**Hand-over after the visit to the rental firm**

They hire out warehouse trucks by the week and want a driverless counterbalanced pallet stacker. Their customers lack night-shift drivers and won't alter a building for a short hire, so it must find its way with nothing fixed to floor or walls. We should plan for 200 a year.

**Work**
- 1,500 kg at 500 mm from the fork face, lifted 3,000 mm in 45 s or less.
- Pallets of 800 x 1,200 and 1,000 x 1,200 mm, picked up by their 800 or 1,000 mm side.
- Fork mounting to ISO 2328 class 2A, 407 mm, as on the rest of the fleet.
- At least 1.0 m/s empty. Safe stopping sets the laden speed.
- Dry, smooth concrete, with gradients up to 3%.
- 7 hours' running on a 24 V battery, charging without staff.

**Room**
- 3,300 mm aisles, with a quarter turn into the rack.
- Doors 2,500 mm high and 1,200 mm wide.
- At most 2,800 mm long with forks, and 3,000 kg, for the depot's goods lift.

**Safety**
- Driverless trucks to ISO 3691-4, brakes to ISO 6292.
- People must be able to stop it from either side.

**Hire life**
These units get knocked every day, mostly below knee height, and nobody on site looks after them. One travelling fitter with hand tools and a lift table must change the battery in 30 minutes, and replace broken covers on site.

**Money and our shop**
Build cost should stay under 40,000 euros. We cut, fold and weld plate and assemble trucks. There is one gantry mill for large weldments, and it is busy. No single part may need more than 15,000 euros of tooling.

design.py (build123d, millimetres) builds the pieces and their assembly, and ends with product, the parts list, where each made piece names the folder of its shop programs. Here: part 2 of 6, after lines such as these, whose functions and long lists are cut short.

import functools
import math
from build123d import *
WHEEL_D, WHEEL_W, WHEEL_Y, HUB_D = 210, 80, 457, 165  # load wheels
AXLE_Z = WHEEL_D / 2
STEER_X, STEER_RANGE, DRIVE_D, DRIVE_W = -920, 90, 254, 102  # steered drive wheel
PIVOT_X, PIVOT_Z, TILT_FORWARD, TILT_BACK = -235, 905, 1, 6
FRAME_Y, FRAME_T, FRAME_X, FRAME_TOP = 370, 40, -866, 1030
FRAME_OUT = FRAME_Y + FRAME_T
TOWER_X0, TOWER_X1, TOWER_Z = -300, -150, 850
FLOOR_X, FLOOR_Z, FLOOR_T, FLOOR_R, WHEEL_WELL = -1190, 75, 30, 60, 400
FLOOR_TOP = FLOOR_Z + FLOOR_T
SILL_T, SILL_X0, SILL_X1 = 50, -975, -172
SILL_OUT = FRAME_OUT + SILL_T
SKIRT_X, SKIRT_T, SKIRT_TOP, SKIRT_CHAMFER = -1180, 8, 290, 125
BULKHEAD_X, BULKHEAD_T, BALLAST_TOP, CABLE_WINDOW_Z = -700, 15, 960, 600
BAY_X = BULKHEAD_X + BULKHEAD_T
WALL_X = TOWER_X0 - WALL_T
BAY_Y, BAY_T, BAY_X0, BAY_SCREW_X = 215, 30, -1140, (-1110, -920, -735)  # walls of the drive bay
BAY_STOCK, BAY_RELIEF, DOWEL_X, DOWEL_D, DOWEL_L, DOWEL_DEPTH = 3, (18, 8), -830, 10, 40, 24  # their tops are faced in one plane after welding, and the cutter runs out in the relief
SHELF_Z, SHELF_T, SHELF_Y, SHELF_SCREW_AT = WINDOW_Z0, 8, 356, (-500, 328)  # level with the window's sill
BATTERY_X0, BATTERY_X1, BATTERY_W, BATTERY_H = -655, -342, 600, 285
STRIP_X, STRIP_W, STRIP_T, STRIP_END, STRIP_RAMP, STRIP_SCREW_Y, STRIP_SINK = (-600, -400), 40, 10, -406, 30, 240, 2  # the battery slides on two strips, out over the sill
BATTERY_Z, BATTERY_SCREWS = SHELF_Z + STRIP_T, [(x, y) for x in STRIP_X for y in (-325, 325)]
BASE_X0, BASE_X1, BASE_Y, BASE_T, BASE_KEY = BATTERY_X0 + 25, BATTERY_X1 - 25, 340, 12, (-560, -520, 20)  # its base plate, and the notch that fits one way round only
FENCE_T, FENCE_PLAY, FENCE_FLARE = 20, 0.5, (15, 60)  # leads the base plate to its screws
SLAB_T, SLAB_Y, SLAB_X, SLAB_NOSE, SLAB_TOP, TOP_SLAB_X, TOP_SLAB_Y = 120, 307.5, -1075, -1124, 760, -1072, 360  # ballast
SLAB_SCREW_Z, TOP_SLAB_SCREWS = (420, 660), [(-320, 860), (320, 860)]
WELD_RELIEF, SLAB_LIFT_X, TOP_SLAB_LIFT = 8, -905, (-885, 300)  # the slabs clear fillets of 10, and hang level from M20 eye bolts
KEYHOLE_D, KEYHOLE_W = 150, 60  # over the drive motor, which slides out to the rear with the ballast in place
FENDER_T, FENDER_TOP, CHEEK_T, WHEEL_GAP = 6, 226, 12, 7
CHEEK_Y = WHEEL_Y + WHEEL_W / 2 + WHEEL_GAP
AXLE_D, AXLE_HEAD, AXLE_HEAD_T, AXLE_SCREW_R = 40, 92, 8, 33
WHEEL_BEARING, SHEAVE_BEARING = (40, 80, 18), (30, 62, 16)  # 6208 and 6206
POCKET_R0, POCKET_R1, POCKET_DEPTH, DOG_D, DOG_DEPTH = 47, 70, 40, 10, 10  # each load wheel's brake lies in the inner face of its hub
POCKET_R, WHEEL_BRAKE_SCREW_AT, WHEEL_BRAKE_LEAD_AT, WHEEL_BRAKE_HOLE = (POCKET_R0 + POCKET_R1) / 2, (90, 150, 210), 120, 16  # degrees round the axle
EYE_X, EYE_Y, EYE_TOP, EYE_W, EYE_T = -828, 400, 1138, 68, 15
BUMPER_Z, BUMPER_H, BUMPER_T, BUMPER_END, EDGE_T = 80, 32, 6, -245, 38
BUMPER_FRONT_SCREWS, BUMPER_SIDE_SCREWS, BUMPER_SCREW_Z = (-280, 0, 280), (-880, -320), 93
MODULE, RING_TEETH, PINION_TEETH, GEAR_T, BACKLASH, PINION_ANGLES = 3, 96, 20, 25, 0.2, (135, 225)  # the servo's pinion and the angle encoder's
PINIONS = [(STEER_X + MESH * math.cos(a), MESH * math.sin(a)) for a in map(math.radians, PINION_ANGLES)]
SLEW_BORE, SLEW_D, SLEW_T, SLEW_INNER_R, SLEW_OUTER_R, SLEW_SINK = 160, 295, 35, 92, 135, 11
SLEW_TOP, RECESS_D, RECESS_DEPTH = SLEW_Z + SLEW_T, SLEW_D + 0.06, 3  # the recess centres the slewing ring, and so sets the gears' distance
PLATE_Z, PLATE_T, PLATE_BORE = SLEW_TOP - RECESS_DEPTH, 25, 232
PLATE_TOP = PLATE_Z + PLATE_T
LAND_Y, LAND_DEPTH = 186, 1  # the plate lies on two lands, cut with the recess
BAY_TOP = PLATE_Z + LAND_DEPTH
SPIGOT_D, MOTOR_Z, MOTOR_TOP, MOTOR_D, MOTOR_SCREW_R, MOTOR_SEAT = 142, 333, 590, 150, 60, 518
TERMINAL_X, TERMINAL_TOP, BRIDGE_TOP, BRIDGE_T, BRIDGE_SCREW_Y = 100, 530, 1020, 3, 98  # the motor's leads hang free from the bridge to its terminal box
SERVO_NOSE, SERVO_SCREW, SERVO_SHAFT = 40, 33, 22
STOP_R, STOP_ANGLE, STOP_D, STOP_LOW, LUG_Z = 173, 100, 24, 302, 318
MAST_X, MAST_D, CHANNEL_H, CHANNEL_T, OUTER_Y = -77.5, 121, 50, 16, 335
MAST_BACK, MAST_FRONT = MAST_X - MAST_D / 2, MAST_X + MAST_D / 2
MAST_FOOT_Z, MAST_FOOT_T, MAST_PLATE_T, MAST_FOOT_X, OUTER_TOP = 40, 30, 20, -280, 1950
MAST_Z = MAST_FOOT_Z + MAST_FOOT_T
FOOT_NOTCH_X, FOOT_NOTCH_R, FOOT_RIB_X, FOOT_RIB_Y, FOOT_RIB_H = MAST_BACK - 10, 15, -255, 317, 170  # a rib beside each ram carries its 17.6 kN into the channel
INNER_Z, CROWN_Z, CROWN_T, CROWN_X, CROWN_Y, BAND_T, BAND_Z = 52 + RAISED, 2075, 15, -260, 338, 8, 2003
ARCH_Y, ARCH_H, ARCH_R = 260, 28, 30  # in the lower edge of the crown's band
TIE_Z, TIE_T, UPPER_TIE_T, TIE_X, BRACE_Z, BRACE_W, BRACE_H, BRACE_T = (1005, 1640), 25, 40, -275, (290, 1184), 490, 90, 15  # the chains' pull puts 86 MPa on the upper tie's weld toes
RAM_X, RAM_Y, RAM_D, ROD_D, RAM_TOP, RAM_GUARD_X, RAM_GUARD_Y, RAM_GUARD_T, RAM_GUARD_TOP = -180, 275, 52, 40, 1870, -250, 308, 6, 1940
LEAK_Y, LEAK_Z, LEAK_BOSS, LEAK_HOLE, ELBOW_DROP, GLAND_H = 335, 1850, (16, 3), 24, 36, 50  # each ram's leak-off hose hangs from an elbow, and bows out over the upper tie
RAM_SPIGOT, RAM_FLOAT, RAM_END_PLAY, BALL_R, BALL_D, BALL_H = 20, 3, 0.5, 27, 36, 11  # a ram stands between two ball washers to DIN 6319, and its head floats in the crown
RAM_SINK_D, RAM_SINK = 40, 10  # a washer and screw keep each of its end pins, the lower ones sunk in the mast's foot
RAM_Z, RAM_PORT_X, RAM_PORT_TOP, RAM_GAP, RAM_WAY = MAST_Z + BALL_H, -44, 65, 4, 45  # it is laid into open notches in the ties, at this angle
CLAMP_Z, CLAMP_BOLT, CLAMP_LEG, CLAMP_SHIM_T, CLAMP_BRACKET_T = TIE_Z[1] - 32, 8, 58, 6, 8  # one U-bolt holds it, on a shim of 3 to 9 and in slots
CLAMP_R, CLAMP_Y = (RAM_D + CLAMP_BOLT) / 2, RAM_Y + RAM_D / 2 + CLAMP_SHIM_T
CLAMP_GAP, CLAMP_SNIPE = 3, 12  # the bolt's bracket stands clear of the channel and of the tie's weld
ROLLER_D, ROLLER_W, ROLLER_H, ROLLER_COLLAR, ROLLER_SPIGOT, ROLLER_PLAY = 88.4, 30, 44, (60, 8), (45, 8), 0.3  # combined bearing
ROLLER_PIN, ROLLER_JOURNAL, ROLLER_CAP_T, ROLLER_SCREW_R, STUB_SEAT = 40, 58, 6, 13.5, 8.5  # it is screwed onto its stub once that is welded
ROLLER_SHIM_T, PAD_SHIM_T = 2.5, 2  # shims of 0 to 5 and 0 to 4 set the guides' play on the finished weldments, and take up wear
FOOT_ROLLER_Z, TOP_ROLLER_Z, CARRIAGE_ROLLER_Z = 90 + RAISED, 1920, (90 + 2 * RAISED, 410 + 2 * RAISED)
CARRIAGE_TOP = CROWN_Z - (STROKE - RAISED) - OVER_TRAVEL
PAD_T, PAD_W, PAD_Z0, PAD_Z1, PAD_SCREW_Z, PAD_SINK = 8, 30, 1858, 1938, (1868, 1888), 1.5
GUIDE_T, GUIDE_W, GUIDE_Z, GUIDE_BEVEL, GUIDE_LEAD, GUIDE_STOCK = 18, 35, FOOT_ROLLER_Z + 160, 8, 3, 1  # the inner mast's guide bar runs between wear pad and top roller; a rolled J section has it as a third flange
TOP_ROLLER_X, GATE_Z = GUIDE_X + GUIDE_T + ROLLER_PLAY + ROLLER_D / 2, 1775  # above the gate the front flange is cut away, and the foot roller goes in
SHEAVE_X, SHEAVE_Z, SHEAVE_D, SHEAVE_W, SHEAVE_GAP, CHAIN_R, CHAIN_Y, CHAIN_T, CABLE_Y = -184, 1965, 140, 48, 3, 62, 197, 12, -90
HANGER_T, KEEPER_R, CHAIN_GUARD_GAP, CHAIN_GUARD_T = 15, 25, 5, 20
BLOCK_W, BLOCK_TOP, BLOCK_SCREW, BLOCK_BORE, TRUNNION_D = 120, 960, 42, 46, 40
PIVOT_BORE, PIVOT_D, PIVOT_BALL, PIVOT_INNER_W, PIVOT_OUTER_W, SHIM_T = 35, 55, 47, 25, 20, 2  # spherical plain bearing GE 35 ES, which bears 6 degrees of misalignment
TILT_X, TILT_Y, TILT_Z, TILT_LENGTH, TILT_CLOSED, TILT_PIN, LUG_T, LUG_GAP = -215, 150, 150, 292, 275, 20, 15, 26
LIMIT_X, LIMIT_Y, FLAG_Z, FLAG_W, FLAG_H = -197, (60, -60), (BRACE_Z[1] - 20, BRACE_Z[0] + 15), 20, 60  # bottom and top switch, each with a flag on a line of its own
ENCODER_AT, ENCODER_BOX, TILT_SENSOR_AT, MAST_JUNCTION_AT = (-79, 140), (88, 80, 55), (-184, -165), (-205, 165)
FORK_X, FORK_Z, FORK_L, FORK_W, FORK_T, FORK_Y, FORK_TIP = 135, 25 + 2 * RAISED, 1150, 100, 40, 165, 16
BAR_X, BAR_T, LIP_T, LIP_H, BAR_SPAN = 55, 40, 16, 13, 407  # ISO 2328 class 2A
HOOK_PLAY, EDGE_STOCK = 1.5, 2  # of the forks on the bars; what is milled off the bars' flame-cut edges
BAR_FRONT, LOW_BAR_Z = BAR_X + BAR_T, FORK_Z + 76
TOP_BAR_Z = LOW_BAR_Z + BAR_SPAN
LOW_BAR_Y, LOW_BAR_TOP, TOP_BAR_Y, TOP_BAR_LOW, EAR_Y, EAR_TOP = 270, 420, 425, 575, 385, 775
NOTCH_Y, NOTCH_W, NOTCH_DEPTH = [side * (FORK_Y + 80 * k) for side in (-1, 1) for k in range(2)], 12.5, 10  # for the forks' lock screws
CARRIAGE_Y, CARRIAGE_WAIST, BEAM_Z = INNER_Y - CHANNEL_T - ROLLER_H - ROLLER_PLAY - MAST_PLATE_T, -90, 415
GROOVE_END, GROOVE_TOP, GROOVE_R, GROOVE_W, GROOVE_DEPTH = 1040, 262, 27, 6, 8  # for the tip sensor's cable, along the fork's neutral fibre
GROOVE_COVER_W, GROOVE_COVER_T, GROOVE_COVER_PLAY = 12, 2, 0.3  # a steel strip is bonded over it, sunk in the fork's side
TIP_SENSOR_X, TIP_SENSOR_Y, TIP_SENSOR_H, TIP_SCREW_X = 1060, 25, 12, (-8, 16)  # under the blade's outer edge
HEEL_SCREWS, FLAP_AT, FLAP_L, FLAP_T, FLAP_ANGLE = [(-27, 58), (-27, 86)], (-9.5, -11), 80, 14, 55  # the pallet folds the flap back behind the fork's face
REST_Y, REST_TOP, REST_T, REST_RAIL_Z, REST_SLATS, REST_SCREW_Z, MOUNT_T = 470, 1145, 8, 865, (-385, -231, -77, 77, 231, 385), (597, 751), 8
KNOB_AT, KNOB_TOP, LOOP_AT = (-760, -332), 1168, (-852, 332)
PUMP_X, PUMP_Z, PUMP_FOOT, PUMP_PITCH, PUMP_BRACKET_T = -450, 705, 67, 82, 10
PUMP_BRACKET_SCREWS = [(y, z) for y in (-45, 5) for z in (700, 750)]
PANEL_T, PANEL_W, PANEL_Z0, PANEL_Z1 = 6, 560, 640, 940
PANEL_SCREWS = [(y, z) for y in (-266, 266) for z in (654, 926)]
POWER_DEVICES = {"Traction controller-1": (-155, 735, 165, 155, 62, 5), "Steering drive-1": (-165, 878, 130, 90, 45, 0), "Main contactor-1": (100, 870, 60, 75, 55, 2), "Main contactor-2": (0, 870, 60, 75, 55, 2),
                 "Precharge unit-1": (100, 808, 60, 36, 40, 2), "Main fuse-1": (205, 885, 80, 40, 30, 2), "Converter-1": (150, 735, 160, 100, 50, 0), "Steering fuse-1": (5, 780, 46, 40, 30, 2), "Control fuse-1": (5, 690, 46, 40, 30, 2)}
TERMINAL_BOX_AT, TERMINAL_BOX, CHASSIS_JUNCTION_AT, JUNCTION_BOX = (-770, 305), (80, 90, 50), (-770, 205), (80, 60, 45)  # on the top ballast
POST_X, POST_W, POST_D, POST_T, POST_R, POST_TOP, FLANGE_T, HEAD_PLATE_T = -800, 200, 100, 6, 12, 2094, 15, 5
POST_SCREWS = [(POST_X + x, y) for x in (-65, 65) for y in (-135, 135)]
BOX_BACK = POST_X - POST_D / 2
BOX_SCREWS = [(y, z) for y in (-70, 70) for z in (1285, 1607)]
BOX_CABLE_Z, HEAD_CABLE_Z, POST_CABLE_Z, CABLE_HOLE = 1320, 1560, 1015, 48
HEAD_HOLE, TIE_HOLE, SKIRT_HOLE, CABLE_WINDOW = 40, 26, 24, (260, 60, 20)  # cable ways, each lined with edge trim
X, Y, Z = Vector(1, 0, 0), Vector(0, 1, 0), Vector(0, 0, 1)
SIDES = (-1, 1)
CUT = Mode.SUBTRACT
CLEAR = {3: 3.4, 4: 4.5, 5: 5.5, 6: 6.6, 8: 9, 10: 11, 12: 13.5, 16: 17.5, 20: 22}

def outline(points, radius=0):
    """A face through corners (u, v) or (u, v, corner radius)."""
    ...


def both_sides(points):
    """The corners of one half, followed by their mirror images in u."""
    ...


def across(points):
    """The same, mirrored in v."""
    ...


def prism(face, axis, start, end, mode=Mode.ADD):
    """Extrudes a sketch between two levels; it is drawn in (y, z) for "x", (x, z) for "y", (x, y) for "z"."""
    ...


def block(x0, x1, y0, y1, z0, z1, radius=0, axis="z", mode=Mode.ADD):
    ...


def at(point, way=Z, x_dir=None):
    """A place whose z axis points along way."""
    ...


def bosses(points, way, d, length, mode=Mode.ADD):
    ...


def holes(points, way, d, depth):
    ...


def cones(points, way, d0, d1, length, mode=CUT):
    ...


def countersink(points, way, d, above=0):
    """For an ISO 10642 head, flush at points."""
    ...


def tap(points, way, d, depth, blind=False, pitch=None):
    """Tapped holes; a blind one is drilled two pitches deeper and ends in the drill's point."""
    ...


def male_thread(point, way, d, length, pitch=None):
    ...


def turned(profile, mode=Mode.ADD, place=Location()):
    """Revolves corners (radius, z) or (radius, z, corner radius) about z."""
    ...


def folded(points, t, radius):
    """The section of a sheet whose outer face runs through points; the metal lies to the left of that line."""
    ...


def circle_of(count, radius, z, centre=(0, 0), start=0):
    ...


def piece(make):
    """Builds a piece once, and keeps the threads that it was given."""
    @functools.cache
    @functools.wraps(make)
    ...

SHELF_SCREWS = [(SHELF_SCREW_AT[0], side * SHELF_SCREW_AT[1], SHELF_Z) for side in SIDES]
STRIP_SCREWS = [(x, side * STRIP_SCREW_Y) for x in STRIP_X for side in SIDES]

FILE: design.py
@piece
def make_shelf():
    with BuildPart() as shelf:
        block(BATTERY_X0, BATTERY_X1, -SHELF_Y, SHELF_Y, SHELF_Z - SHELF_T, SHELF_Z, 10)
        holes([(x, y, SHELF_Z) for x, y in BATTERY_SCREWS], -Z, CLEAR[10], SHELF_T)
        holes(SHELF_SCREWS, -Z, CLEAR[6], SHELF_T)
        countersink(SHELF_SCREWS, -Z, 6)
        tap([(*p, SHELF_Z) for p in STRIP_SCREWS], -Z, 6, SHELF_T)
    return shelf.part


@piece
def make_battery_fence():
    """Flared toward the window; its back stops the battery over the screw holes, and its tooth meets the base plate's notch"""
    (wide, long), (x0, x1, deep) = FENCE_FLARE, BASE_KEY
    rear, front = BASE_X0 - FENCE_PLAY, BASE_X1 + FENCE_PLAY
    tooth = [(x1 - 2, BASE_Y), (x1 - 2, BASE_Y - deep + 2, 6), (x0 + 2, BASE_Y - deep + 2, 6), (x0 + 2, BASE_Y)]
    inside = [(front + wide, -SHELF_Y), (front, long - SHELF_Y, 100), (front, BASE_Y, 4), *tooth, (rear, BASE_Y, 4), (rear, long - SHELF_Y, 100), (rear - wide, -SHELF_Y)]
    with BuildPart() as fence:
        prism(outline([(BATTERY_X0, -SHELF_Y, 3), (BATTERY_X0, SHELF_Y, 10), (BATTERY_X1, SHELF_Y, 10), (BATTERY_X1, -SHELF_Y, 3), *inside]), "z", SHELF_Z, SHELF_Z + FENCE_T)
    return fence.part


@piece
def make_slide_strip():  # ramped at the sill; the battery's 930 N slide with 140
    seats = [(0, side * STRIP_SCREW_Y, STRIP_T - STRIP_SINK) for side in SIDES]
    with BuildPart() as strip:
        prism(outline([(STRIP_END, 0), (BASE_Y - 2, 0), (BASE_Y - 2, STRIP_T), (STRIP_END + STRIP_T / math.tan(math.radians(STRIP_RAMP)), STRIP_T)]), "x", -STRIP_W / 2, STRIP_W / 2)
        holes([(0, y, 0) for x, y in BATTERY_SCREWS if x == STRIP_X[0]], Z, CLEAR[10], STRIP_T)
        holes(seats, -Z, CLEAR[6], STRIP_T)
        countersink(seats, -Z, 6, STRIP_SINK)
    return strip.part


@piece
def make_lifting_eye():
    high = EYE_TOP - FRAME_TOP
    with BuildPart() as eye:
        prism(outline(both_sides([(EYE_W / 2, 0), (EYE_W / 2, high, EYE_W / 2 - 1)])), "y", -EYE_T / 2, EYE_T / 2)
        block(-15, 15, -EYE_T, EYE_T, high - 72, high - 19, 14, "y", CUT)
    return eye.part


@piece
def make_fender():
    half = (CHEEK_Y - FRAME_OUT) / 2
    with BuildPart() as fender:
        prism(folded([(0, FENDER_TOP), (SILL_X1, FENDER_TOP), (SILL_X1, FLOOR_TOP + 10)], FENDER_T, 16), "y", -half, half)
    return fender.part


AXLE_SCREWS = [(x, AXLE_Z) for x in (-AXLE_SCREW_R, AXLE_SCREW_R)]


@piece
def make_wheel_cheek():
    with BuildPart() as cheek:
        prism(outline([(SILL_X1, 105, 40), (-128, 52, 40), (52, 52, 50), (52, 140, 40), (4, FENDER_TOP, 10), (SILL_X1, FENDER_TOP, 22)]), "y", -CHEEK_T / 2, CHEEK_T / 2)
        holes([(0, -CHEEK_T / 2, AXLE_Z)], Y, AXLE_D, CHEEK_T)
        tap([(x, -CHEEK_T / 2, z) for x, z in AXLE_SCREWS], Y, 8, CHEEK_T)
    return cheek.part


def headed_pin(d, length, head, head_t):
    """Profile of a pin that hangs from its head at z = 0."""
    r = d / 2 - 0.02
    return [(0, -length), (r - 1, -length), (r, 1 - length), (r, 0), (head / 2, 0), (head / 2, head_t - 1), (head / 2 - 1, head_t), (0, head_t)]


def seated_ring(bearing, width, outside):
    """Profile of a wheel with a bearing seat at each end, inside the corners outside."""
    seat, deep, half = bearing[1] / 2 - 0.01, bearing[2], width / 2
    end = [(seat + 0.7, half), (seat, half - 0.7), (seat, half - deep), (seat - 3.5, half - deep)]
    return [*[(r, -z) for r, z in outside[::-1]], *outside, *end, *[(r, -z) for r, z in end[::-1]]]


AXLE_PROFILE = headed_pin(AXLE_D, CHEEK_Y + CHEEK_T - FRAME_Y - 1, AXLE_HEAD, AXLE_HEAD_T)
HUB_PROFILE = seated_ring(WHEEL_BEARING, WHEEL_W, [(HUB_D / 2, WHEEL_W / 2 - 2), (HUB_D / 2 - 2, WHEEL_W / 2)])
SPACER_PLAY, SPACER_WALL = 0.25, 4.5


@piece
def make_axle():
    with BuildPart() as axle:
        turned(AXLE_PROFILE)
        seats = [(x, 0, AXLE_HEAD_T) for x, _ in AXLE_SCREWS]
        holes(seats, -Z, CLEAR[8], AXLE_HEAD_T)
        countersink(seats, -Z, 8)
        tap([(0, 0, AXLE_HEAD_T)], -Z, 16, 20, True)  # for the puller
    return axle.part


POCKET_FLOOR = POCKET_DEPTH - WHEEL_W / 2
DOGS = circle_of(3, POCKET_R, POCKET_FLOOR)


@piece
def make_wheel_hub():
    """The brake's pocket opens toward -z, where the frame stands."""
    with BuildPart() as hub:
        turned(HUB_PROFILE)
        turned([(POCKET_R0, -WHEEL_W / 2), (POCKET_R1, -WHEEL_W / 2), (POCKET_R1, POCKET_FLOOR), (POCKET_R0, POCKET_FLOOR)], CUT)
        holes(DOGS, Z, DOG_D, DOG_DEPTH)
    return hub.part


@piece
def make_wheel_brake_body():
    """Back plate, magnet and counter plate; it centres on the axle, and spaces the wheel's inner bearing from the frame"""
    bore, inner, outer, face = AXLE_D / 2 + 0.05, POCKET_R0 + 1, POCKET_R1 - 1, -WHEEL_W / 2
    back, boss = face - WHEEL_GAP, AXLE_D / 2 + SPACER_WALL
    magnet = [(inner, face - 1), (inner, POCKET_FLOOR - 4), (outer - 5, POCKET_FLOOR - 4), (outer - 5, POCKET_FLOOR - 7), (inner + 3, POCKET_FLOOR - 7), (inner + 3, POCKET_FLOOR - 17), (outer, POCKET_FLOOR - 17)]
    with BuildPart() as body:
        turned([(bore + 0.5, back), (bore, back + 0.5), (bore, face - 0.6), (bore + 0.5, face - 0.1), (boss, face - 0.1), (boss, face - 1), *magnet, (outer, back)])
        tap(circle_of(6, POCKET_R, back, start=30), Z, 8, 18)
    return body.part


@piece
def make_wheel_brake_disc():
    """The pack of discs in its drum, whose three dogs drive the hub"""
    inner, outer, floor = POCKET_R0 + 4.2, POCKET_R1 - 1, POCKET_FLOOR - 0.5
    with BuildPart() as disc:
        turned([(inner, floor - 16.4), (outer, floor - 16.4), (outer, floor), (inner, floor), (inner, floor - 3), (outer - 4, floor - 3), (outer - 4, floor - 6.6), (inner, floor - 6.6)])
        bosses([(x, y, floor) for x, y, _ in DOGS], Z, DOG_D - 0.2, DOG_DEPTH - 1)
    return disc.part


@piece
def make_spacer(bore, length):  # bears on the inner rings only
    with BuildPart() as spacer:
        bosses([(0, 0, -length / 2)], Z, bore + 2 * SPACER_WALL, length)
        holes([(0, 0, -length / 2)], Z, bore + 2 * SPACER_PLAY, length)
    return spacer.part


FOOT_PROFILE = [(0, 0), (22, 0), (25, 3), (25, 12), (8, 12), (8, 19), (10, 19), (10, 70), (8, 72), (0, 72)]


@piece
def make_foot():
    with BuildPart() as foot:
        turned(FOOT_PROFILE)
        male_thread((0, 0, 70), -Z, 20, 51)
    return foot.part


def bumper_line(out):
    return across([(BUMPER_END, SILL_OUT + out), (FLOOR_X - out, SILL_OUT + out)])


BUMPER_SCREWS = [([(FLOOR_X - BUMPER_T, y, BUMPER_SCREW_Z) for y in BUMPER_FRONT_SCREWS], -X)] + [([(x, side * (SILL_OUT + BUMPER_T), BUMPER_SCREW_Z) for x in BUMPER_SIDE_SCREWS], side * Y) for side in SIDES]


@piece
def make_bumper_carrier():
    with BuildPart() as carrier:
        prism(folded(bumper_line(BUMPER_T), BUMPER_T, FLOOR_R), "z", BUMPER_Z, BUMPER_Z + BUMPER_H)
        for seats, out in BUMPER_SCREWS:
            holes(seats, -out, CLEAR[6], BUMPER_T)
            countersink(seats, -out, 6)
    return carrier.part


def slab_outline():
    return outline([(SLAB_X, FLOOR_TOP), (BULKHEAD_X - 20, FLOOR_TOP), (BULKHEAD_X, FLOOR_TOP + 20), (BULKHEAD_X, SLAB_TOP), (SLAB_X - 15, SLAB_TOP, 30), (SLAB_NOSE, 630, 60), (SLAB_NOSE, SKIRT_TOP + 6, 10), (SLAB_X, SKIRT_TOP + 6, 5)])


@piece
def make_side_ballast():
    with BuildPart() as slab:
        prism(slab_outline(), "y", -SLAB_T / 2, SLAB_T / 2)
        for side in SIDES:  # these chamfers clear the chassis' welds, and lead the slab into its slot
            y, inner = side * SLAB_T / 2, side * (SLAB_T / 2 - WELD_RELIEF)
            prism(outline([(y, FLOOR_TOP), (inner, FLOOR_TOP), (y, FLOOR_TOP + WELD_RELIEF)]), "x", SLAB_X, BULKHEAD_X, CUT)
            prism(outline([(BULKHEAD_X, y), (BULKHEAD_X, inner), (BULKHEAD_X - WELD_RELIEF, y)]), "z", FLOOR_TOP, SLAB_TOP, CUT)
        tap([(BULKHEAD_X, 0, z) for z in SLAB_SCREW_Z], -X, 20, 36, True)
        tap([(SLAB_LIFT_X, 0, SLAB_TOP)], -Z, 20, 36, True)
    return slab.part


def lengthwise(centre, width, z):
    """The two screws of a boxed device that stands with its feet along x."""
    return [(centre[0] + side * (width / 2 + 8), centre[1], z) for side in SIDES]


def ballast_device_screws(z):
    return lengthwise(KNOB_AT, 68, z) + lengthwise(TERMINAL_BOX_AT, TERMINAL_BOX[0], z) + lengthwise(CHASSIS_JUNCTION_AT, JUNCTION_BOX[0], z)


@piece
def make_top_ballast():
    with BuildPart() as slab:
        prism(outline(across([(TOP_SLAB_X, TOP_SLAB_Y, 60), (BULKHEAD_X, TOP_SLAB_Y, 15)])), "z", SLAB_TOP, BALLAST_TOP)
        holes([(STEER_X, 0, SLAB_TOP)], Z, KEYHOLE_D, BALLAST_TOP - SLAB_TOP)
        block(TOP_SLAB_X, STEER_X, -KEYHOLE_W / 2, KEYHOLE_W / 2, SLAB_TOP, BALLAST_TOP, mode=CUT)
        tap([(BULKHEAD_X, y, z) for y, z in TOP_SLAB_SCREWS], -X, 20, 36, True)
        tap([(TOP_SLAB_LIFT[0], side * TOP_SLAB_LIFT[1], BALLAST_TOP) for side in SIDES], -Z, 20, 36, True)
        tap([(x, y, BALLAST_TOP) for x, y in POST_SCREWS], -Z, 12, 24, True)
        tap(ballast_device_screws(BALLAST_TOP) + [(STEER_X, side * BRIDGE_SCREW_Y, BALLAST_TOP) for side in SIDES], -Z, 5, 14, True)
    return slab.part


@piece
def make_cable_bridge():  # spans the keyhole
    high = BRIDGE_TOP - BALLAST_TOP
    with BuildPart() as bridge:
        prism(folded(both_sides([(-BRIDGE_SCREW_Y - 12, 0), (-KEYHOLE_D / 2 + BRIDGE_T, 0), (-KEYHOLE_D / 2 + BRIDGE_T, high - BRIDGE_T)]), BRIDGE_T, BRIDGE_T), "x", -26, 26)
        holes([(0, side * BRIDGE_SCREW_Y, 0) for side in SIDES], Z, CLEAR[5], BRIDGE_T)
        holes([(0, 0, high)], -Z, HEAD_HOLE, BRIDGE_T)
    return bridge.part


# ---------------------------------------------------------------- steering
BAY_SCREWS = [(x, side * (BAY_Y + BAY_T / 2), PLATE_TOP) for x in BAY_SCREW_X for side in SIDES]
DOWELS = [(DOWEL_X, side * (BAY_Y + BAY_T / 2)) for side in SIDES]
SLEW_SCREWS = circle_of(12, SLEW_OUTER_R, PLATE_TOP, (STEER_X, 0))
SERVO_SCREWS = [(x * SERVO_SCREW, y * SERVO_SCREW) for x in SIDES for y in SIDES]
SEAT_SCREWS = [(x + u, y + v) for x, y in PINIONS for u, v in SERVO_SCREWS]
STOP_POSTS = [circle_of(1, STOP_R, PLATE_TOP, (STEER_X, 0), side * STOP_ANGLE)[0] for side in SIDES]


@piece
def make_drive_plate():
    with BuildPart() as plate:
        block(BAY_X0, BULKHEAD_X - 10, -BAY_Y - BAY_T, BAY_Y + BAY_T, PLATE_Z, PLATE_TOP, 8)
        holes([(STEER_X, 0, PLATE_TOP)], -Z, PLATE_BORE, PLATE_T)
        holes([(STEER_X, 0, PLATE_Z)], Z, RECESS_D, RECESS_DEPTH)
        for side in SIDES:
            block(BAY_X0, BULKHEAD_X, side * LAND_Y, side * (BAY_Y + BAY_T), PLATE_Z, BAY_TOP, mode=CUT)
        holes([(*p, PLATE_TOP) for p in DOWELS], -Z, DOWEL_D, PLATE_T)
        holes([(*p, PLATE_TOP) for p in PINIONS], -Z, SERVO_NOSE, PLATE_T)
        holes(BAY_SCREWS, -Z, CLEAR[16], PLATE_T)
        holes(SLEW_SCREWS, -Z, CLEAR[10], PLATE_T)
        holes(STOP_POSTS, -Z, CLEAR[12], PLATE_T)
        tap([(*p, PLATE_TOP) for p in SEAT_SCREWS], -Z, 6, PLATE_T)
        tap([(STEER_X + STOP_R, 0, PLATE_TOP)], -Z, 12, PLATE_T, pitch=1)
    return plate.part


def teeth(count):
    """An involute gear, 20 degrees, with a tooth on +x."""
    pitch = MODULE * count / 2
    base, tip, root = pitch * math.cos(math.radians(20)), pitch + MODULE, pitch - 1.25 * MODULE
    involute = lambda r: math.tan(math.acos(base / r)) - math.acos(base / r)
    half = lambda r: (math.pi * MODULE - BACKLASH) / 4 / pitch + involute(pitch) - involute(max(r, base))
    radii = (max(root, base), (max(root, base) + tip) / 2, tip)
    edges = []
    for k in range(count):
        spot = lambda r, angle: Vector(r * math.cos(2 * math.pi * k / count + angle), r * math.sin(2 * math.pi * k / count + angle))
        up, down = [spot(r, -half(r)) for r in radii], [spot(r, half(r)) for r in radii[::-1]]
        edges += [Edge.make_three_point_arc(*up), Edge.make_line(up[-1], down[0]), Edge.make_three_point_arc(*down)]
        floor = [down[-1], spot(root, half(root)), spot(root, 2 * math.pi / count - half(root)), spot(radii[0], 2 * math.pi / count - half(radii[0]))]
        edges += [Edge.make_line(a, b) for a, b in zip(floor, floor[1:]) if (a - b).length > 1e-6]
    return Face(Wire(edges))


RING_TIP, PINION_TIP = MODULE * (RING_TEETH + 2) / 2, MODULE * (PINION_TEETH + 2) / 2
RING_PROFILE = [(SPIGOT_D / 2 + 1, 0), (RING_TIP, 0), (RING_TIP, GEAR_T - 3), (105, GEAR_T - 3), (105, GEAR_T), (SLEW_BORE / 2 - 0.02, GEAR_T), (SLEW_BORE / 2 - 0.02, GEAR_T + 4), (SLEW_BORE / 2 - 1, GEAR_T + 5), (SPIGOT_D / 2, GEAR_T + 5), (SPIGOT_D / 2, 1)]
PINION_PROFILE = [(SERVO_SHAFT / 2 + 0.7, 0), (PINION_TIP, 0), (PINION_TIP, GEAR_T + 1), (SERVO_SHAFT / 2 + 0.5, GEAR_T + 1), (SERVO_SHAFT / 2, GEAR_T + 0.5), (SERVO_SHAFT / 2, 0.7)]
KEY_W, KEY_TOP = 6, 2.8  # DIN 6885 for a 22 mm shaft


@piece
def make_ring_gear():
    with BuildPart() as gear:
        turned([(r + (r == RING_TIP), z) for r, z in RING_PROFILE])
        prism(teeth(RING_TEETH), "z", -1, GEAR_T + 6, Mode.INTERSECT)
        holes(circle_of(12, SLEW_INNER_R, GEAR_T), -Z, CLEAR[10], GEAR_T)
    return gear.part


@piece
def make_pinion():
    with BuildPart() as pinion:
        turned([(r + (r == PINION_TIP), z) for r, z in PINION_PROFILE])
        prism(teeth(PINION_TEETH), "z", -1, GEAR_T + 2, Mode.INTERSECT)
        block(0, SERVO_SHAFT / 2 + KEY_TOP, -KEY_W / 2, KEY_W / 2, 0, GEAR_T + 1, mode=CUT)
    return pinion.part


@piece
def make_stop_post():
    long = PLATE_Z - STOP_LOW
    with BuildPart() as post:
        turned([(0, -long), (STOP_D / 2 - 1, -long), (STOP_D / 2, 1 - long), (STOP_D / 2, 0), (0, 0)])
        tap([(0, 0, 0)], -Z, 12, 24, True)
    return post.part


@piece
def make_pump_bracket():
    low = PUMP_Z - PUMP_FOOT - PUMP_BRACKET_T
    with BuildPart() as bracket:
        prism(folded([(PUMP_X - 65, low), (WALL_X, low), (WALL_X, 772)], PUMP_BRACKET_T, 15), "y", -62, 22)
        holes([(PUMP_X + side * PUMP_PITCH / 2, 0, low) for side in SIDES], Z, CLEAR[10], PUMP_BRACKET_T)
        tap([(WALL_X, y, z) for y, z in PUMP_BRACKET_SCREWS], -X, 10, PUMP_BRACKET_T)
    return bracket.part


def device_screws(x, y, z, width, *_):
    return [(x, y + side * (width / 2 + 8), z) for side in SIDES]


@piece
def make_power_panel():
    with BuildPart() as panel:
        block(BAY_X, BAY_X + PANEL_T, -PANEL_W / 2, PANEL_W / 2, PANEL_Z0, PANEL_Z1, 6, "x")
        holes([(BAY_X, y, z) for y, z in PANEL_SCREWS], X, CLEAR[8], PANEL_T)
        tap([p for device in POWER_DEVICES.values() for p in device_screws(BAY_X + PANEL_T, *device)], -X, 5, PANEL_T)
    return panel.part


# ---------------------------------------------------------------- mast
def channel_section():
    """The web's back lies on y = 0, and the flanges point to +y."""
    half = MAST_D / 2
    return outline(both_sides([(half, 0), (half, CHANNEL_H), (half - CHANNEL_T, CHANNEL_H), (half - CHANNEL_T, CHANNEL_T)]))


@piece
def make_outer_channel(side):
    """Drawn as the right one stands; the left one is turned half round, so its front lies toward -x."""
    along = lambda x: side * (MAST_X - x)
    with BuildPart() as channel:
        prism(channel_section(), "z", MAST_Z, OUTER_TOP)
        block(along(MAST_FRONT - CHANNEL_T), along(MAST_FRONT), CHANNEL_T, CHANNEL_H, GATE_Z, OUTER_TOP, mode=CUT)
        holes([(along(TOP_ROLLER_X), 0, TOP_ROLLER_Z)], Y, ROLLER_SPIGOT[0], CHANNEL_T)
        tap([(along(MAST_BACK + CHANNEL_T), CHANNEL_T + PAD_W / 2, z) for z in PAD_SCREW_Z], side * X, 5, 10, True)
    return channel.part


@piece
def make_inner_channel():
    with BuildPart() as channel:
        prism(channel_section(), "z", INNER_Z, CROWN_Z)
        holes([(0, 0, FOOT_ROLLER_Z)], Y, ROLLER_SPIGOT[0], STUB_SEAT)  # blind, since the carriage's side rollers run on the web's other face
    return channel.part


@piece
def make_guide_bar():
    """Its root lies on the web at y = 0. Both bevels are filled in turn, to full penetration, and both faces are then milled flush; 18 kN bend the root with 97 MPa."""
    half = GUIDE_T / 2
    with BuildPart() as bar:
        prism(outline(both_sides([(half - GUIDE_BEVEL, 0), (half, GUIDE_BEVEL), (half, GUIDE_W)])), "z", GUIDE_Z, CROWN_Z)
        prism(outline(both_sides([(half - GUIDE_LEAD, GUIDE_Z), (half, GUIDE_Z + GUIDE_LEAD), (half, CROWN_Z)])), "y", 0, GUIDE_W, Mode.INTERSECT)
    return bar.part


@piece
def make_wear_pad():  # its back lies on x = 0, and its screws go in through the gate
    seats = [(PAD_T - PAD_SINK, 0, z) for z in PAD_SCREW_Z]
    with BuildPart() as pad:
        block(0, PAD_T, -PAD_W / 2, PAD_W / 2, PAD_Z0, PAD_Z1)
        holes(seats, -X, CLEAR[5], PAD_T)
        countersink(seats, -X, 5, PAD_SINK)
    return pad.part


@piece
def make_pad_shim():
    with BuildPart() as shim:
        block(-PAD_SHIM_T, 0, -PAD_W / 2, PAD_W / 2, PAD_Z0, PAD_Z1, 2, "x")
        holes([(0, 0, z) for z in PAD_SCREW_Z], -X, CLEAR[5], PAD_SHIM_T)
    return shim.part


RAMS = [(RAM_X, side * RAM_Y) for side in SIDES]
FOOT_HOLDS = [(MAST_FOOT_X + 20, side * 215) for side in SIDES]  # hold the mast's foot on the mill

@piece
def make_mast_foot():
    """Notched from the front, so that inner mast and carriage sink through it with their rollers"""
    web, flange, inner = OUTER_Y - CHANNEL_T, OUTER_Y - CHANNEL_H - 5, CARRIAGE_Y - 6
    pocket = [(MAST_FRONT, flange), (MAST_X + 42, flange), (MAST_X + 42, web, 4), (MAST_X - 42, web, 4), (MAST_X - 42, flange)]
    with BuildPart() as foot:
        prism(outline(across([(MAST_FOOT_X, OUTER_Y, 30), (MAST_FRONT, OUTER_Y), *pocket, (FOOT_NOTCH_X, flange, FOOT_NOTCH_R), (FOOT_NOTCH_X, inner, FOOT_NOTCH_R), (MAST_FRONT, inner, 10)])), "z", MAST_FOOT_Z, MAST_Z)
        holes([(*p, MAST_Z) for p in RAMS], -Z, RAM_SPIGOT + 1, MAST_FOOT_T)
        holes([(*p, MAST_FOOT_Z) for p in RAMS], Z, RAM_SINK_D, RAM_SINK)
        holes([(*p, MAST_FOOT_Z) for p in FOOT_HOLDS], Z, CLEAR[6], MAST_FOOT_T)
        tap(lengthwise(ENCODER_AT, ENCODER_BOX[0], MAST_Z), -Z, 5, 13, True)
    return foot.part


@piece
def make_foot_rib():  # its corner clears the channel's weld
    top = MAST_Z + FOOT_RIB_H
    with BuildPart() as rib:
        prism(outline([(MAST_BACK, MAST_Z + 12), (MAST_BACK, top), (MAST_BACK - 15, top, 10), (FOOT_RIB_X, MAST_Z + 20, 10), (FOOT_RIB_X, MAST_Z), (MAST_BACK - 12, MAST_Z)]), "y", -MAST_PLATE_T / 2, MAST_PLATE_T / 2)
    return rib.part


def pair(centre, pitch, z):
    return [(centre[0], centre[1] + side * pitch / 2, z) for side in SIDES]


TIE_HOLES = [(SHEAVE_X - CHAIN_R, y) for y in (CABLE_Y, 0)]
LIMITS = [(LIMIT_X, y) for y in LIMIT_Y]


@piece
def make_tie(upper):
    """Wraps the outer channels from behind and passes clear round the rams; the inner mast passes in front of it."""
    inside, t = MAST_BACK - BRACE_T - 5, UPPER_TIE_T if upper else TIE_T
    half = [(TIE_X, 290, 30), (-215, OUTER_Y + MAST_PLATE_T, 30), (MAST_FRONT, OUTER_Y + MAST_PLATE_T, 4), (MAST_FRONT, OUTER_Y), (MAST_BACK, OUTER_Y), (MAST_BACK, OUTER_Y - CHANNEL_H), (inside, OUTER_Y - CHANNEL_H), (inside, 0)]
    with BuildPart() as tie:
        prism(outline(across(half)), "z", 0, t)
        for y in LIMIT_Y:  # for the flags
            block(inside - FLAG_W, inside + 10, y - FLAG_W / 2 - 6, y + FLAG_W / 2 + 6, 0, t, 6, mode=CUT)
        for p, side in zip(RAMS, SIDES):
            r = RAM_D / 2 + RAM_GAP
            prism(Pos(*p) * Rot(0, 0, -side * RAM_WAY) * outline([(-r, -r, r - 0.01), (3 * r, -r), (3 * r, r), (-r, r, r - 0.01)]), "z", 0, t, CUT)
        holes([(*p, 0) for p in TIE_HOLES[upper:]], Z, TIE_HOLE, t)
        tap(pair(LIMITS[upper], 46, t), -Z, 5, 13, True)
        if upper:
            holes(pair((SHEAVE_X - CHAIN_R, 0), 2 * CHAIN_Y, 0), Z, CLEAR[16], t)
            tap([(*TIE_HOLES[0], 0)], Z, 20, t, pitch=1.5)  # for the cable tensioner
        else:
            tap(pair(TILT_SENSOR_AT, 61, TIE_T) + pair(MAST_JUNCTION_AT, 96, TIE_T), -Z, 5, 13, True)
    return tie.part


@piece
def make_mast_cheek():
    with BuildPart() as cheek:
        prism(outline([(MAST_FRONT - 10, 300, 10), (MAST_FRONT - 10, TIE_Z[0]), (-235, TIE_Z[0]), (-283, 950, 40), (-283, 860, 40), (-130, 640, 100), (-95, 300, 10)]), "y", -MAST_PLATE_T / 2, MAST_PLATE_T / 2)
        holes([(PIVOT_X, -MAST_PLATE_T / 2, PIVOT_Z)], Y, TRUNNION_D, MAST_PLATE_T)
    return cheek.part


PIVOT_Y, TRUNNION_L, JOURNAL_R = FRAME_Y + FRAME_T / 2, 50, PIVOT_BORE / 2 - 0.02
SHOULDER = PIVOT_Y - PIVOT_INNER_W / 2 - SHIM_T - OUTER_Y - MAST_PLATE_T  # the shim is chosen to suit the two weldments
TRUNNION_PROFILE = [(0, -20), (TRUNNION_D / 2 - 1.1, -20), (TRUNNION_D / 2 - 0.1, -19), (TRUNNION_D / 2 - 0.1, 0), (29, 0), (29, 10), (23, 10), (23, SHOULDER), (JOURNAL_R, SHOULDER), (JOURNAL_R, TRUNNION_L - 1), (JOURNAL_R - 1, TRUNNION_L), (0, TRUNNION_L)]
PIVOT_SEAT, SEAT_DEPTH = PIVOT_D - 0.02, (FRAME_T + PIVOT_OUTER_W) / 2


@piece
def make_trunnion():
    with BuildPart() as trunnion:
        turned(TRUNNION_PROFILE)
        tap([(0, 0, TRUNNION_L)], -Z, 6, 20, True)
        holes([(0, 0, TRUNNION_L - 15)], Y, 3, TRUNNION_D)  # grease way to the inner ring's groove
    return trunnion.part


@piece
def make_pivot_block():
    """The bearing's seat opens toward +y, where the mast stands."""
    with BuildPart() as bearing:
        block(-BLOCK_W / 2, BLOCK_W / 2, -FRAME_T / 2, FRAME_T / 2, TOWER_Z - PIVOT_Z, BLOCK_TOP - PIVOT_Z)
        holes([(0, FRAME_T / 2, 0)], -Y, BLOCK_BORE, FRAME_T)
        holes([(0, FRAME_T / 2, 0)], -Y, PIVOT_SEAT, SEAT_DEPTH)
        cones([(0, FRAME_T / 2, 0)], -Y, PIVOT_SEAT + 2, PIVOT_SEAT, 1)
        holes([(x, 0, BLOCK_TOP - PIVOT_Z) for x in (-BLOCK_SCREW, BLOCK_SCREW)], -Z, CLEAR[16], BLOCK_TOP - TOWER_Z)
    return bearing.part


@piece
def make_lug(high, behind, ahead, hole):  # round its pin
    with BuildPart() as lug:
        prism(outline([(-behind, -high), (ahead, -high), (22, 22, 18), (-22, 22, 18)]), "y", -LUG_T / 2, LUG_T / 2)
        holes([(0, -LUG_T / 2, 0)], Y, hole, LUG_T)
    return lug.part


TILT_PIN_L = LUG_GAP + 2 * LUG_T + 0.5
TILT_PIN_PROFILE = headed_pin(TILT_PIN, TILT_PIN_L, 29, 5)


@piece
def make_tilt_pin():
    with BuildPart() as pin:
        turned(TILT_PIN_PROFILE)
        tap([(0, 0, -TILT_PIN_L)], Z, 8, 18, True)
    return pin.part


@piece
def make_ram_bracket():  # hangs from the upper tie alone, so it takes none of the chains' pull; its front slot is open
    front, rear, top, low = MAST_BACK - CLAMP_GAP, RAM_X - 50, TIE_Z[1], CLAMP_Z - 18
    with BuildPart() as bracket:
        prism(outline([(front, top - CLAMP_SNIPE), (front - CLAMP_SNIPE, top), (rear, top), (rear, low, 8), (front, low)]), "y", -CLAMP_BRACKET_T / 2, CLAMP_BRACKET_T / 2)
        with BuildSketch(Plane.XZ):
            with Locations(*[(RAM_X + side * CLAMP_R, CLAMP_Z) for side in SIDES]):
                SlotCenterToCenter(2 * RAM_FLOAT, CLEAR[CLAMP_BOLT])
            with Locations((front, CLAMP_Z)):
                Rectangle(2 * (front - RAM_X - CLAMP_R), CLEAR[CLAMP_BOLT])
        extrude(amount=CLAMP_BRACKET_T, both=True, mode=CUT)
    return bracket.part


@piece
def make_ram_shim():  # chosen so that the barrel stands parallel to the inner mast's run
    with BuildPart() as shim:
        block(-CLAMP_R - 9, CLAMP_R + 9, -CLAMP_SHIM_T / 2, CLAMP_SHIM_T / 2, -14, 14, 4, "y")
        holes([(side * CLAMP_R, -CLAMP_SHIM_T / 2, 0) for side in SIDES], Y, CLEAR[CLAMP_BOLT], CLAMP_SHIM_T)
    return shim.part


@piece
def make_ram_guard():
    with BuildPart() as guard:
        prism(outline([(RAM_GUARD_X, TIE_Z[1] + UPPER_TIE_T), (MAST_BACK, TIE_Z[1] + UPPER_TIE_T), (MAST_BACK, RAM_GUARD_TOP), (RAM_GUARD_X, RAM_GUARD_TOP)]), "y", -RAM_GUARD_T / 2, RAM_GUARD_T / 2)
        holes([(RAM_X, -RAM_GUARD_T / 2, LEAK_Z)], Y, LEAK_HOLE, RAM_GUARD_T)
    return guard.part


@piece
def make_guard_rib():  # tapers up the guard's rear edge, which lies on y = 0
    foot = TIE_Z[1] + UPPER_TIE_T
    with BuildPart() as rib:
        prism(outline([(0, foot), (80, foot), (70, foot + 115, 200), (30, RAM_GUARD_TOP, 6), (0, RAM_GUARD_TOP)]), "x", -RAM_GUARD_T / 2, RAM_GUARD_T / 2)
    return rib.part


@piece
def make_brace():
    with BuildPart() as brace:
        block(MAST_BACK - BRACE_T, MAST_BACK, -BRACE_W / 2, BRACE_W / 2, 0, BRACE_H, 4, "x")
    return brace.part


@piece
def make_switch_flag():
    with BuildPart() as flag:
        block(-FLAG_W, 0, -FLAG_W / 2, FLAG_W / 2, 0, FLAG_H)
    return flag.part


@piece
def make_crown_plate():
    """Shuts the inner channels, to which it is welded from outside, and is the carriage's upper stop."""
    with BuildPart() as crown:
        prism(outline(across([(CROWN_X, CROWN_Y, 20), (MAST_FRONT, CROWN_Y)])), "z", CROWN_Z, CROWN_Z + CROWN_T)
        holes([(*p, CROWN_Z) for p in RAMS], Z, RAM_SPIGOT + 2 * RAM_FLOAT, CROWN_T)
    return crown.part


@piece
def make_crown_band():
    out = CROWN_Y + BAND_T
    with BuildPart() as band:
        prism(folded(across([(MAST_FRONT, out), (CROWN_X - BAND_T, out)]), BAND_T, 20), "z", BAND_Z, CROWN_Z + CROWN_T)
        prism(outline([(MAST_FRONT - 95, BAND_Z), (MAST_FRONT, BAND_Z), (MAST_FRONT, BAND_Z + 32)]), "y", -out, out, CUT)
        prism(outline(both_sides([(ARCH_Y, BAND_Z), (ARCH_Y - ARCH_H, BAND_Z + ARCH_H, ARCH_R)])), "x", CROWN_X - BAND_T, CROWN_X, CUT)
    return band.part


@piece
def make_hanger():  # round the sheave's pin
    with BuildPart() as hanger:
        prism(outline(both_sides([(38, -38, 37), (38, CROWN_Z - SHEAVE_Z)])), "y", -HANGER_T / 2, HANGER_T / 2)
        holes([(0, -HANGER_T / 2, 0)], Y, SHEAVE_BEARING[0], HANGER_T)
        tap([(0, -HANGER_T / 2, KEEPER_R)], Y, 8, HANGER_T)
    return hanger.part


HANGER_OUT, KEEPER_T, TREAD_HALF = SHEAVE_W / 2 + SHEAVE_GAP + HANGER_T, 5, 19.5
SHEAVE_PROFILE = seated_ring(SHEAVE_BEARING, SHEAVE_W, [(CHAIN_R - CHAIN_T / 2 - 0.5, TREAD_HALF), (SHEAVE_D / 2, TREAD_HALF), (SHEAVE_D / 2, SHEAVE_W / 2 - 1), (SHEAVE_D / 2 - 1, SHEAVE_W / 2)])
SHEAVE_PIN_PROFILE = headed_pin(SHEAVE_BEARING[0], 2 * HANGER_OUT, 68, KEEPER_T)


@piece
def make_sheave():
    with BuildPart() as sheave:
        turned(SHEAVE_PROFILE)
    return sheave.part


@piece
def make_sheave_pin():
    with BuildPart() as pin:
        turned(SHEAVE_PIN_PROFILE)
        holes([(0, KEEPER_R, KEEPER_T)], -Z, CLEAR[8], KEEPER_T)
    return pin.part


@piece
def make_chain_guard():  # hangs closer over the sheave's rims than a chain is deep
    with BuildPart() as guard:
        block(-CHAIN_GUARD_T / 2, CHAIN_GUARD_T / 2, -SHEAVE_W / 2, SHEAVE_W / 2, SHEAVE_D / 2 + CHAIN_GUARD_GAP, CROWN_Z - SHEAVE_Z)
    return guard.part


# ---------------------------------------------------------------- carriage and forks
@piece
def make_carriage_plate():  # its waist leaves room for the chain anchor, and its top edge stops under the crown
    rear, (low, high) = MAST_X - 32.5, CARRIAGE_ROLLER_Z
    waist = [(rear, high - 30, 10), (CARRIAGE_WAIST, high - 55, 20), (CARRIAGE_WAIST, low + 50, 20), (rear, low + 25, 10)]
    with BuildPart() as plate:
        prism(outline([(rear, low - 38, 10), (-35, low - 38, 20), (BAR_X, 335), (BAR_X, 690), (25, 690, 10), (0, CARRIAGE_TOP, 10), (rear, CARRIAGE_TOP, 10), *waist]), "y", -MAST_PLATE_T / 2, MAST_PLATE_T / 2)
        holes([(MAST_X, -MAST_PLATE_T / 2, z) for z in CARRIAGE_ROLLER_Z], Y, ROLLER_SPIGOT[0], MAST_PLATE_T)
    return plate.part


MODULE_AT = (-90, 0)


@piece
def make_anchor_beam():
    with BuildPart() as beam:
        prism(outline(across([(MAST_BACK + 3, CARRIAGE_Y + 26, 6), (CARRIAGE_WAIST, CARRIAGE_Y + 26), (CARRIAGE_WAIST, CARRIAGE_Y), (-45, CARRIAGE_Y)])), "z", BEAM_Z, BEAM_Z + MAST_PLATE_T)
        holes(pair((SHEAVE_X + CHAIN_R, 0), 2 * CHAIN_Y, BEAM_Z), Z, 16.5, MAST_PLATE_T)
        tap(pair(MODULE_AT, 96, BEAM_Z + MAST_PLATE_T), -Z, 5, 13, True)
    return beam.part


def top_bar_outline():
    return outline(both_sides([(TOP_BAR_Y, TOP_BAR_LOW), (TOP_BAR_Y, EAR_TOP), (EAR_Y, EAR_TOP, 6), (EAR_Y, TOP_BAR_Z + EDGE_STOCK, 4)]))


def low_bar_outline():
    """The notch in the middle lets a fork's lower hook pass."""
    return outline(both_sides([(FORK_W / 2 + 6, LOW_BAR_Z + 34, 6), (FORK_W / 2 + 6, LOW_BAR_Z - EDGE_STOCK), (LOW_BAR_Y, LOW_BAR_Z - EDGE_STOCK), (LOW_BAR_Y, LOW_BAR_TOP, 8)]))


REBATE_END, REBATE_R = EAR_Y - 30, 8


@piece
def make_top_bar():
    with BuildPart() as bar:
        prism(top_bar_outline(), "x", BAR_X, BAR_FRONT)
        block(BAR_X, BAR_FRONT, -REBATE_END, REBATE_END, TOP_BAR_Z, TOP_BAR_Z + EDGE_STOCK, mode=CUT)
        block(BAR_X - 20, BAR_FRONT - LIP_T, -REBATE_END, REBATE_END, TOP_BAR_Z - LIP_H, TOP_BAR_Z, REBATE_R, mode=CUT)
        for y in NOTCH_Y:
            block(BAR_X, BAR_FRONT, y - NOTCH_W / 2, y + NOTCH_W / 2, TOP_BAR_Z - NOTCH_DEPTH, TOP_BAR_Z, mode=CUT)
        for side in SIDES:
            tap([(BAR_X + BAR_T / 2, side * TOP_BAR_Y, z) for z in REST_SCREW_Z], -side * Y, 12, 18, True)
    return bar.part


@piece
def make_low_bar():
    with BuildPart() as bar:
        prism(low_bar_outline(), "x", BAR_X, BAR_FRONT)
        block(BAR_X, BAR_FRONT, -LOW_BAR_Y, LOW_BAR_Y, LOW_BAR_Z - EDGE_STOCK, LOW_BAR_Z, mode=CUT)
        block(BAR_X, BAR_FRONT - LIP_T, -LOW_BAR_Y, LOW_BAR_Y, LOW_BAR_Z, LOW_BAR_Z + LIP_H, mode=CUT)
        tap(pair((BAR_X + BAR_T / 2, 0), 136, LOW_BAR_TOP), -Z, 5, 13, True)
    return bar.part


LOCK_X, HOOK_TOP = -FORK_T - LIP_T / 2, TOP_BAR_Z - FORK_Z + 28
TIP_TAPER, TIP_CORNER, BLADE_SLOPE = 85, 32, Vector(FORK_L / 2, 0, FORK_T - FORK_TIP).normalized()


def under_blade(x, y, drop=0):
    """A place on the blade's tapered underside, looking down."""
    return at(Vector(FORK_L / 2, y, 0) + BLADE_SLOPE * ((x - FORK_L / 2) / BLADE_SLOPE.X), Y.cross(BLADE_SLOPE), BLADE_SLOPE) * Pos(0, 0, drop)


def fork_outline():
    """From the underside of the heel's face, with both hooks."""
    top, low, lip, back = TOP_BAR_Z - FORK_Z, LOW_BAR_Z - FORK_Z - HOOK_PLAY, -FORK_T - LIP_T - HOOK_PLAY, -FORK_T - BAR_T + 2
    upper = [(0, HOOK_TOP, 10), (back, HOOK_TOP, 8), (back, top - LIP_H + 1), (lip, top - LIP_H + 1), (lip, top), (-FORK_T, top)]
    lower = [(-FORK_T, low), (lip, low), (lip, low + LIP_H), (back, low + LIP_H), (back, low - 22, 6), (-FORK_T, low - 22, 4)]
    with BuildSketch(mode=Mode.PRIVATE) as profile:
        add(outline([(-FORK_T, 0, 36), (FORK_L / 2, 0, 2000), (FORK_L, FORK_T - FORK_TIP, 4), (FORK_L, FORK_T, 4), (0, FORK_T, 18), *upper, *lower]))
        with Locations((-FORK_T - 1, top + 1), (lip + 1, top + 1), (-FORK_T - 1, low - 1), (lip + 1, low - 1)):  # reliefs for the lips' edges
            Circle(3, mode=CUT)
    return profile.face()


GROOVE_END_Z = (under_blade(GROOVE_END, 0).position.Z + FORK_T) / 2


def groove_line():
    """From over the tip sensor along the blade, round the heel, up the shank and out of its back."""
    middle = FORK_T / 2
    with BuildLine(mode=Mode.PRIVATE) as line:
        FilletPolyline((GROOVE_END, GROOVE_END_Z), (FORK_L / 2, middle), (-middle, middle), (-middle, GROOVE_TOP), (-middle - GROOVE_R - 1, GROOVE_TOP), radius=GROOVE_R)
    return line.wire()


def along_groove(width):
    return Face(groove_line().offset_2d(width / 2))


@piece
def make_groove_cover():
    with BuildPart() as cover:
        prism(along_groove(GROOVE_COVER_W), "y", 0, GROOVE_COVER_T)
        split(bisect_by=Plane.YZ.offset(1 - FORK_T))
    return cover.part


REBATE_Y = FORK_W / 2 - GROOVE_COVER_T - GROOVE_COVER_PLAY


@piece
def make_fork():  # forged and proof loaded to ISO 2330, with hooks to ISO 2328 class 2A
    half = FORK_W / 2
    with BuildPart() as fork:
        prism(fork_outline(), "y", -half, half)
        for side in SIDES:
            prism(outline([(FORK_L - TIP_TAPER, side * half), (FORK_L, side * half), (FORK_L, side * (half - TIP_CORNER))]), "z", 0, FORK_T, CUT)
        prism(along_groove(GROOVE_W), "y", half - GROOVE_DEPTH, half, CUT)
        prism(along_groove(GROOVE_COVER_W + 2 * GROOVE_COVER_PLAY), "y", REBATE_Y, half, CUT)
        holes([(GROOVE_END, half, GROOVE_END_Z)], -Y, GROOVE_W - 0.5, half + TIP_SENSOR_Y + 5)  # the cable crosses inside the blade, and drops into its sensor
        block(GROOVE_END - 14, GROOVE_END + 1, half - 18, half, GROOVE_END_Z - 2.5, GROOVE_END_Z + 2.5, 2, "y", CUT)
        for side in SIDES:
            block(GROOVE_END - 3, GROOVE_END + 3, side * TIP_SENSOR_Y - 8, side * TIP_SENSOR_Y + 8, 0, GROOVE_END_Z + 1, 2.5, mode=CUT)
        tap([(LOCK_X, 0, HOOK_TOP)], -Z, 12, 28)
        tap([(x, -half, z) for x, z in HEEL_SCREWS], Y, 6, 14, True)
        tap([(under_blade(TIP_SENSOR_X, side * TIP_SENSOR_Y) * Pos(x, 0, 0)).position for side in SIDES for x in TIP_SCREW_X], BLADE_SLOPE.cross(Y), 4, 10, True)
    return fork.part


HOOP = [(TOP_BAR_Y + MOUNT_T + 7, 612), (REST_Y, 668, 16), (REST_Y, REST_TOP, 40)]


@piece
def make_rest_hoop():
    with BuildPart() as hoop:
        prism(folded(both_sides(HOOP), REST_T, 16), "x", BAR_X, BAR_FRONT)
    return hoop.part


@piece
def make_rest_rail():
    with BuildPart() as rail:
        block(BAR_X, BAR_FRONT, REST_T - REST_Y, REST_Y - REST_T, REST_RAIL_Z, REST_RAIL_Z + REST_T)
    return rail.part


@piece
def make_rest_slat():
    with BuildPart() as slat:
        block(BAR_X, BAR_FRONT, -REST_T / 2, REST_T / 2, REST_RAIL_Z + REST_T, REST_TOP - REST_T)
    return slat.part


@piece
def make_rest_mount():
    with BuildPart() as mount:
        prism(outline([(BAR_X - 12, TOP_BAR_LOW - 7, 10), (BAR_FRONT, TOP_BAR_LOW - 7, 6), (BAR_FRONT, REST_RAIL_Z), (BAR_X, REST_RAIL_Z), (BAR_X - 12, EAR_TOP, 40)]), "y", -MOUNT_T / 2, MOUNT_T / 2)
        holes([(BAR_X + BAR_T / 2, -MOUNT_T / 2, z) for z in REST_SCREW_Z], Y, CLEAR[12], MOUNT_T)
    return mount.part


# ---------------------------------------------------------------- post, control box and head plate
@piece
def make_post():
    foot = BALLAST_TOP + FLANGE_T
    with BuildPart() as post:
        block(BOX_BACK, BOX_BACK + POST_D, -POST_W / 2, POST_W / 2, foot, POST_TOP, POST_R)
        block(BOX_BACK + POST_T, BOX_BACK + POST_D - POST_T, POST_T - POST_W / 2, POST_W / 2 - POST_T, foot, POST_TOP, POST_R - POST_T, mode=CUT)
        holes([(BOX_BACK, 0, z) for z in (POST_CABLE_Z, BOX_CABLE_Z, HEAD_CABLE_Z)], X, CABLE_HOLE, POST_T)
        holes([(BOX_BACK + POST_D, 0, POST_CABLE_Z)], -X, CABLE_HOLE, POST_T)
        tap([(BOX_BACK, y, z) for y, z in BOX_SCREWS], X, 6, POST_T)
    return post.part
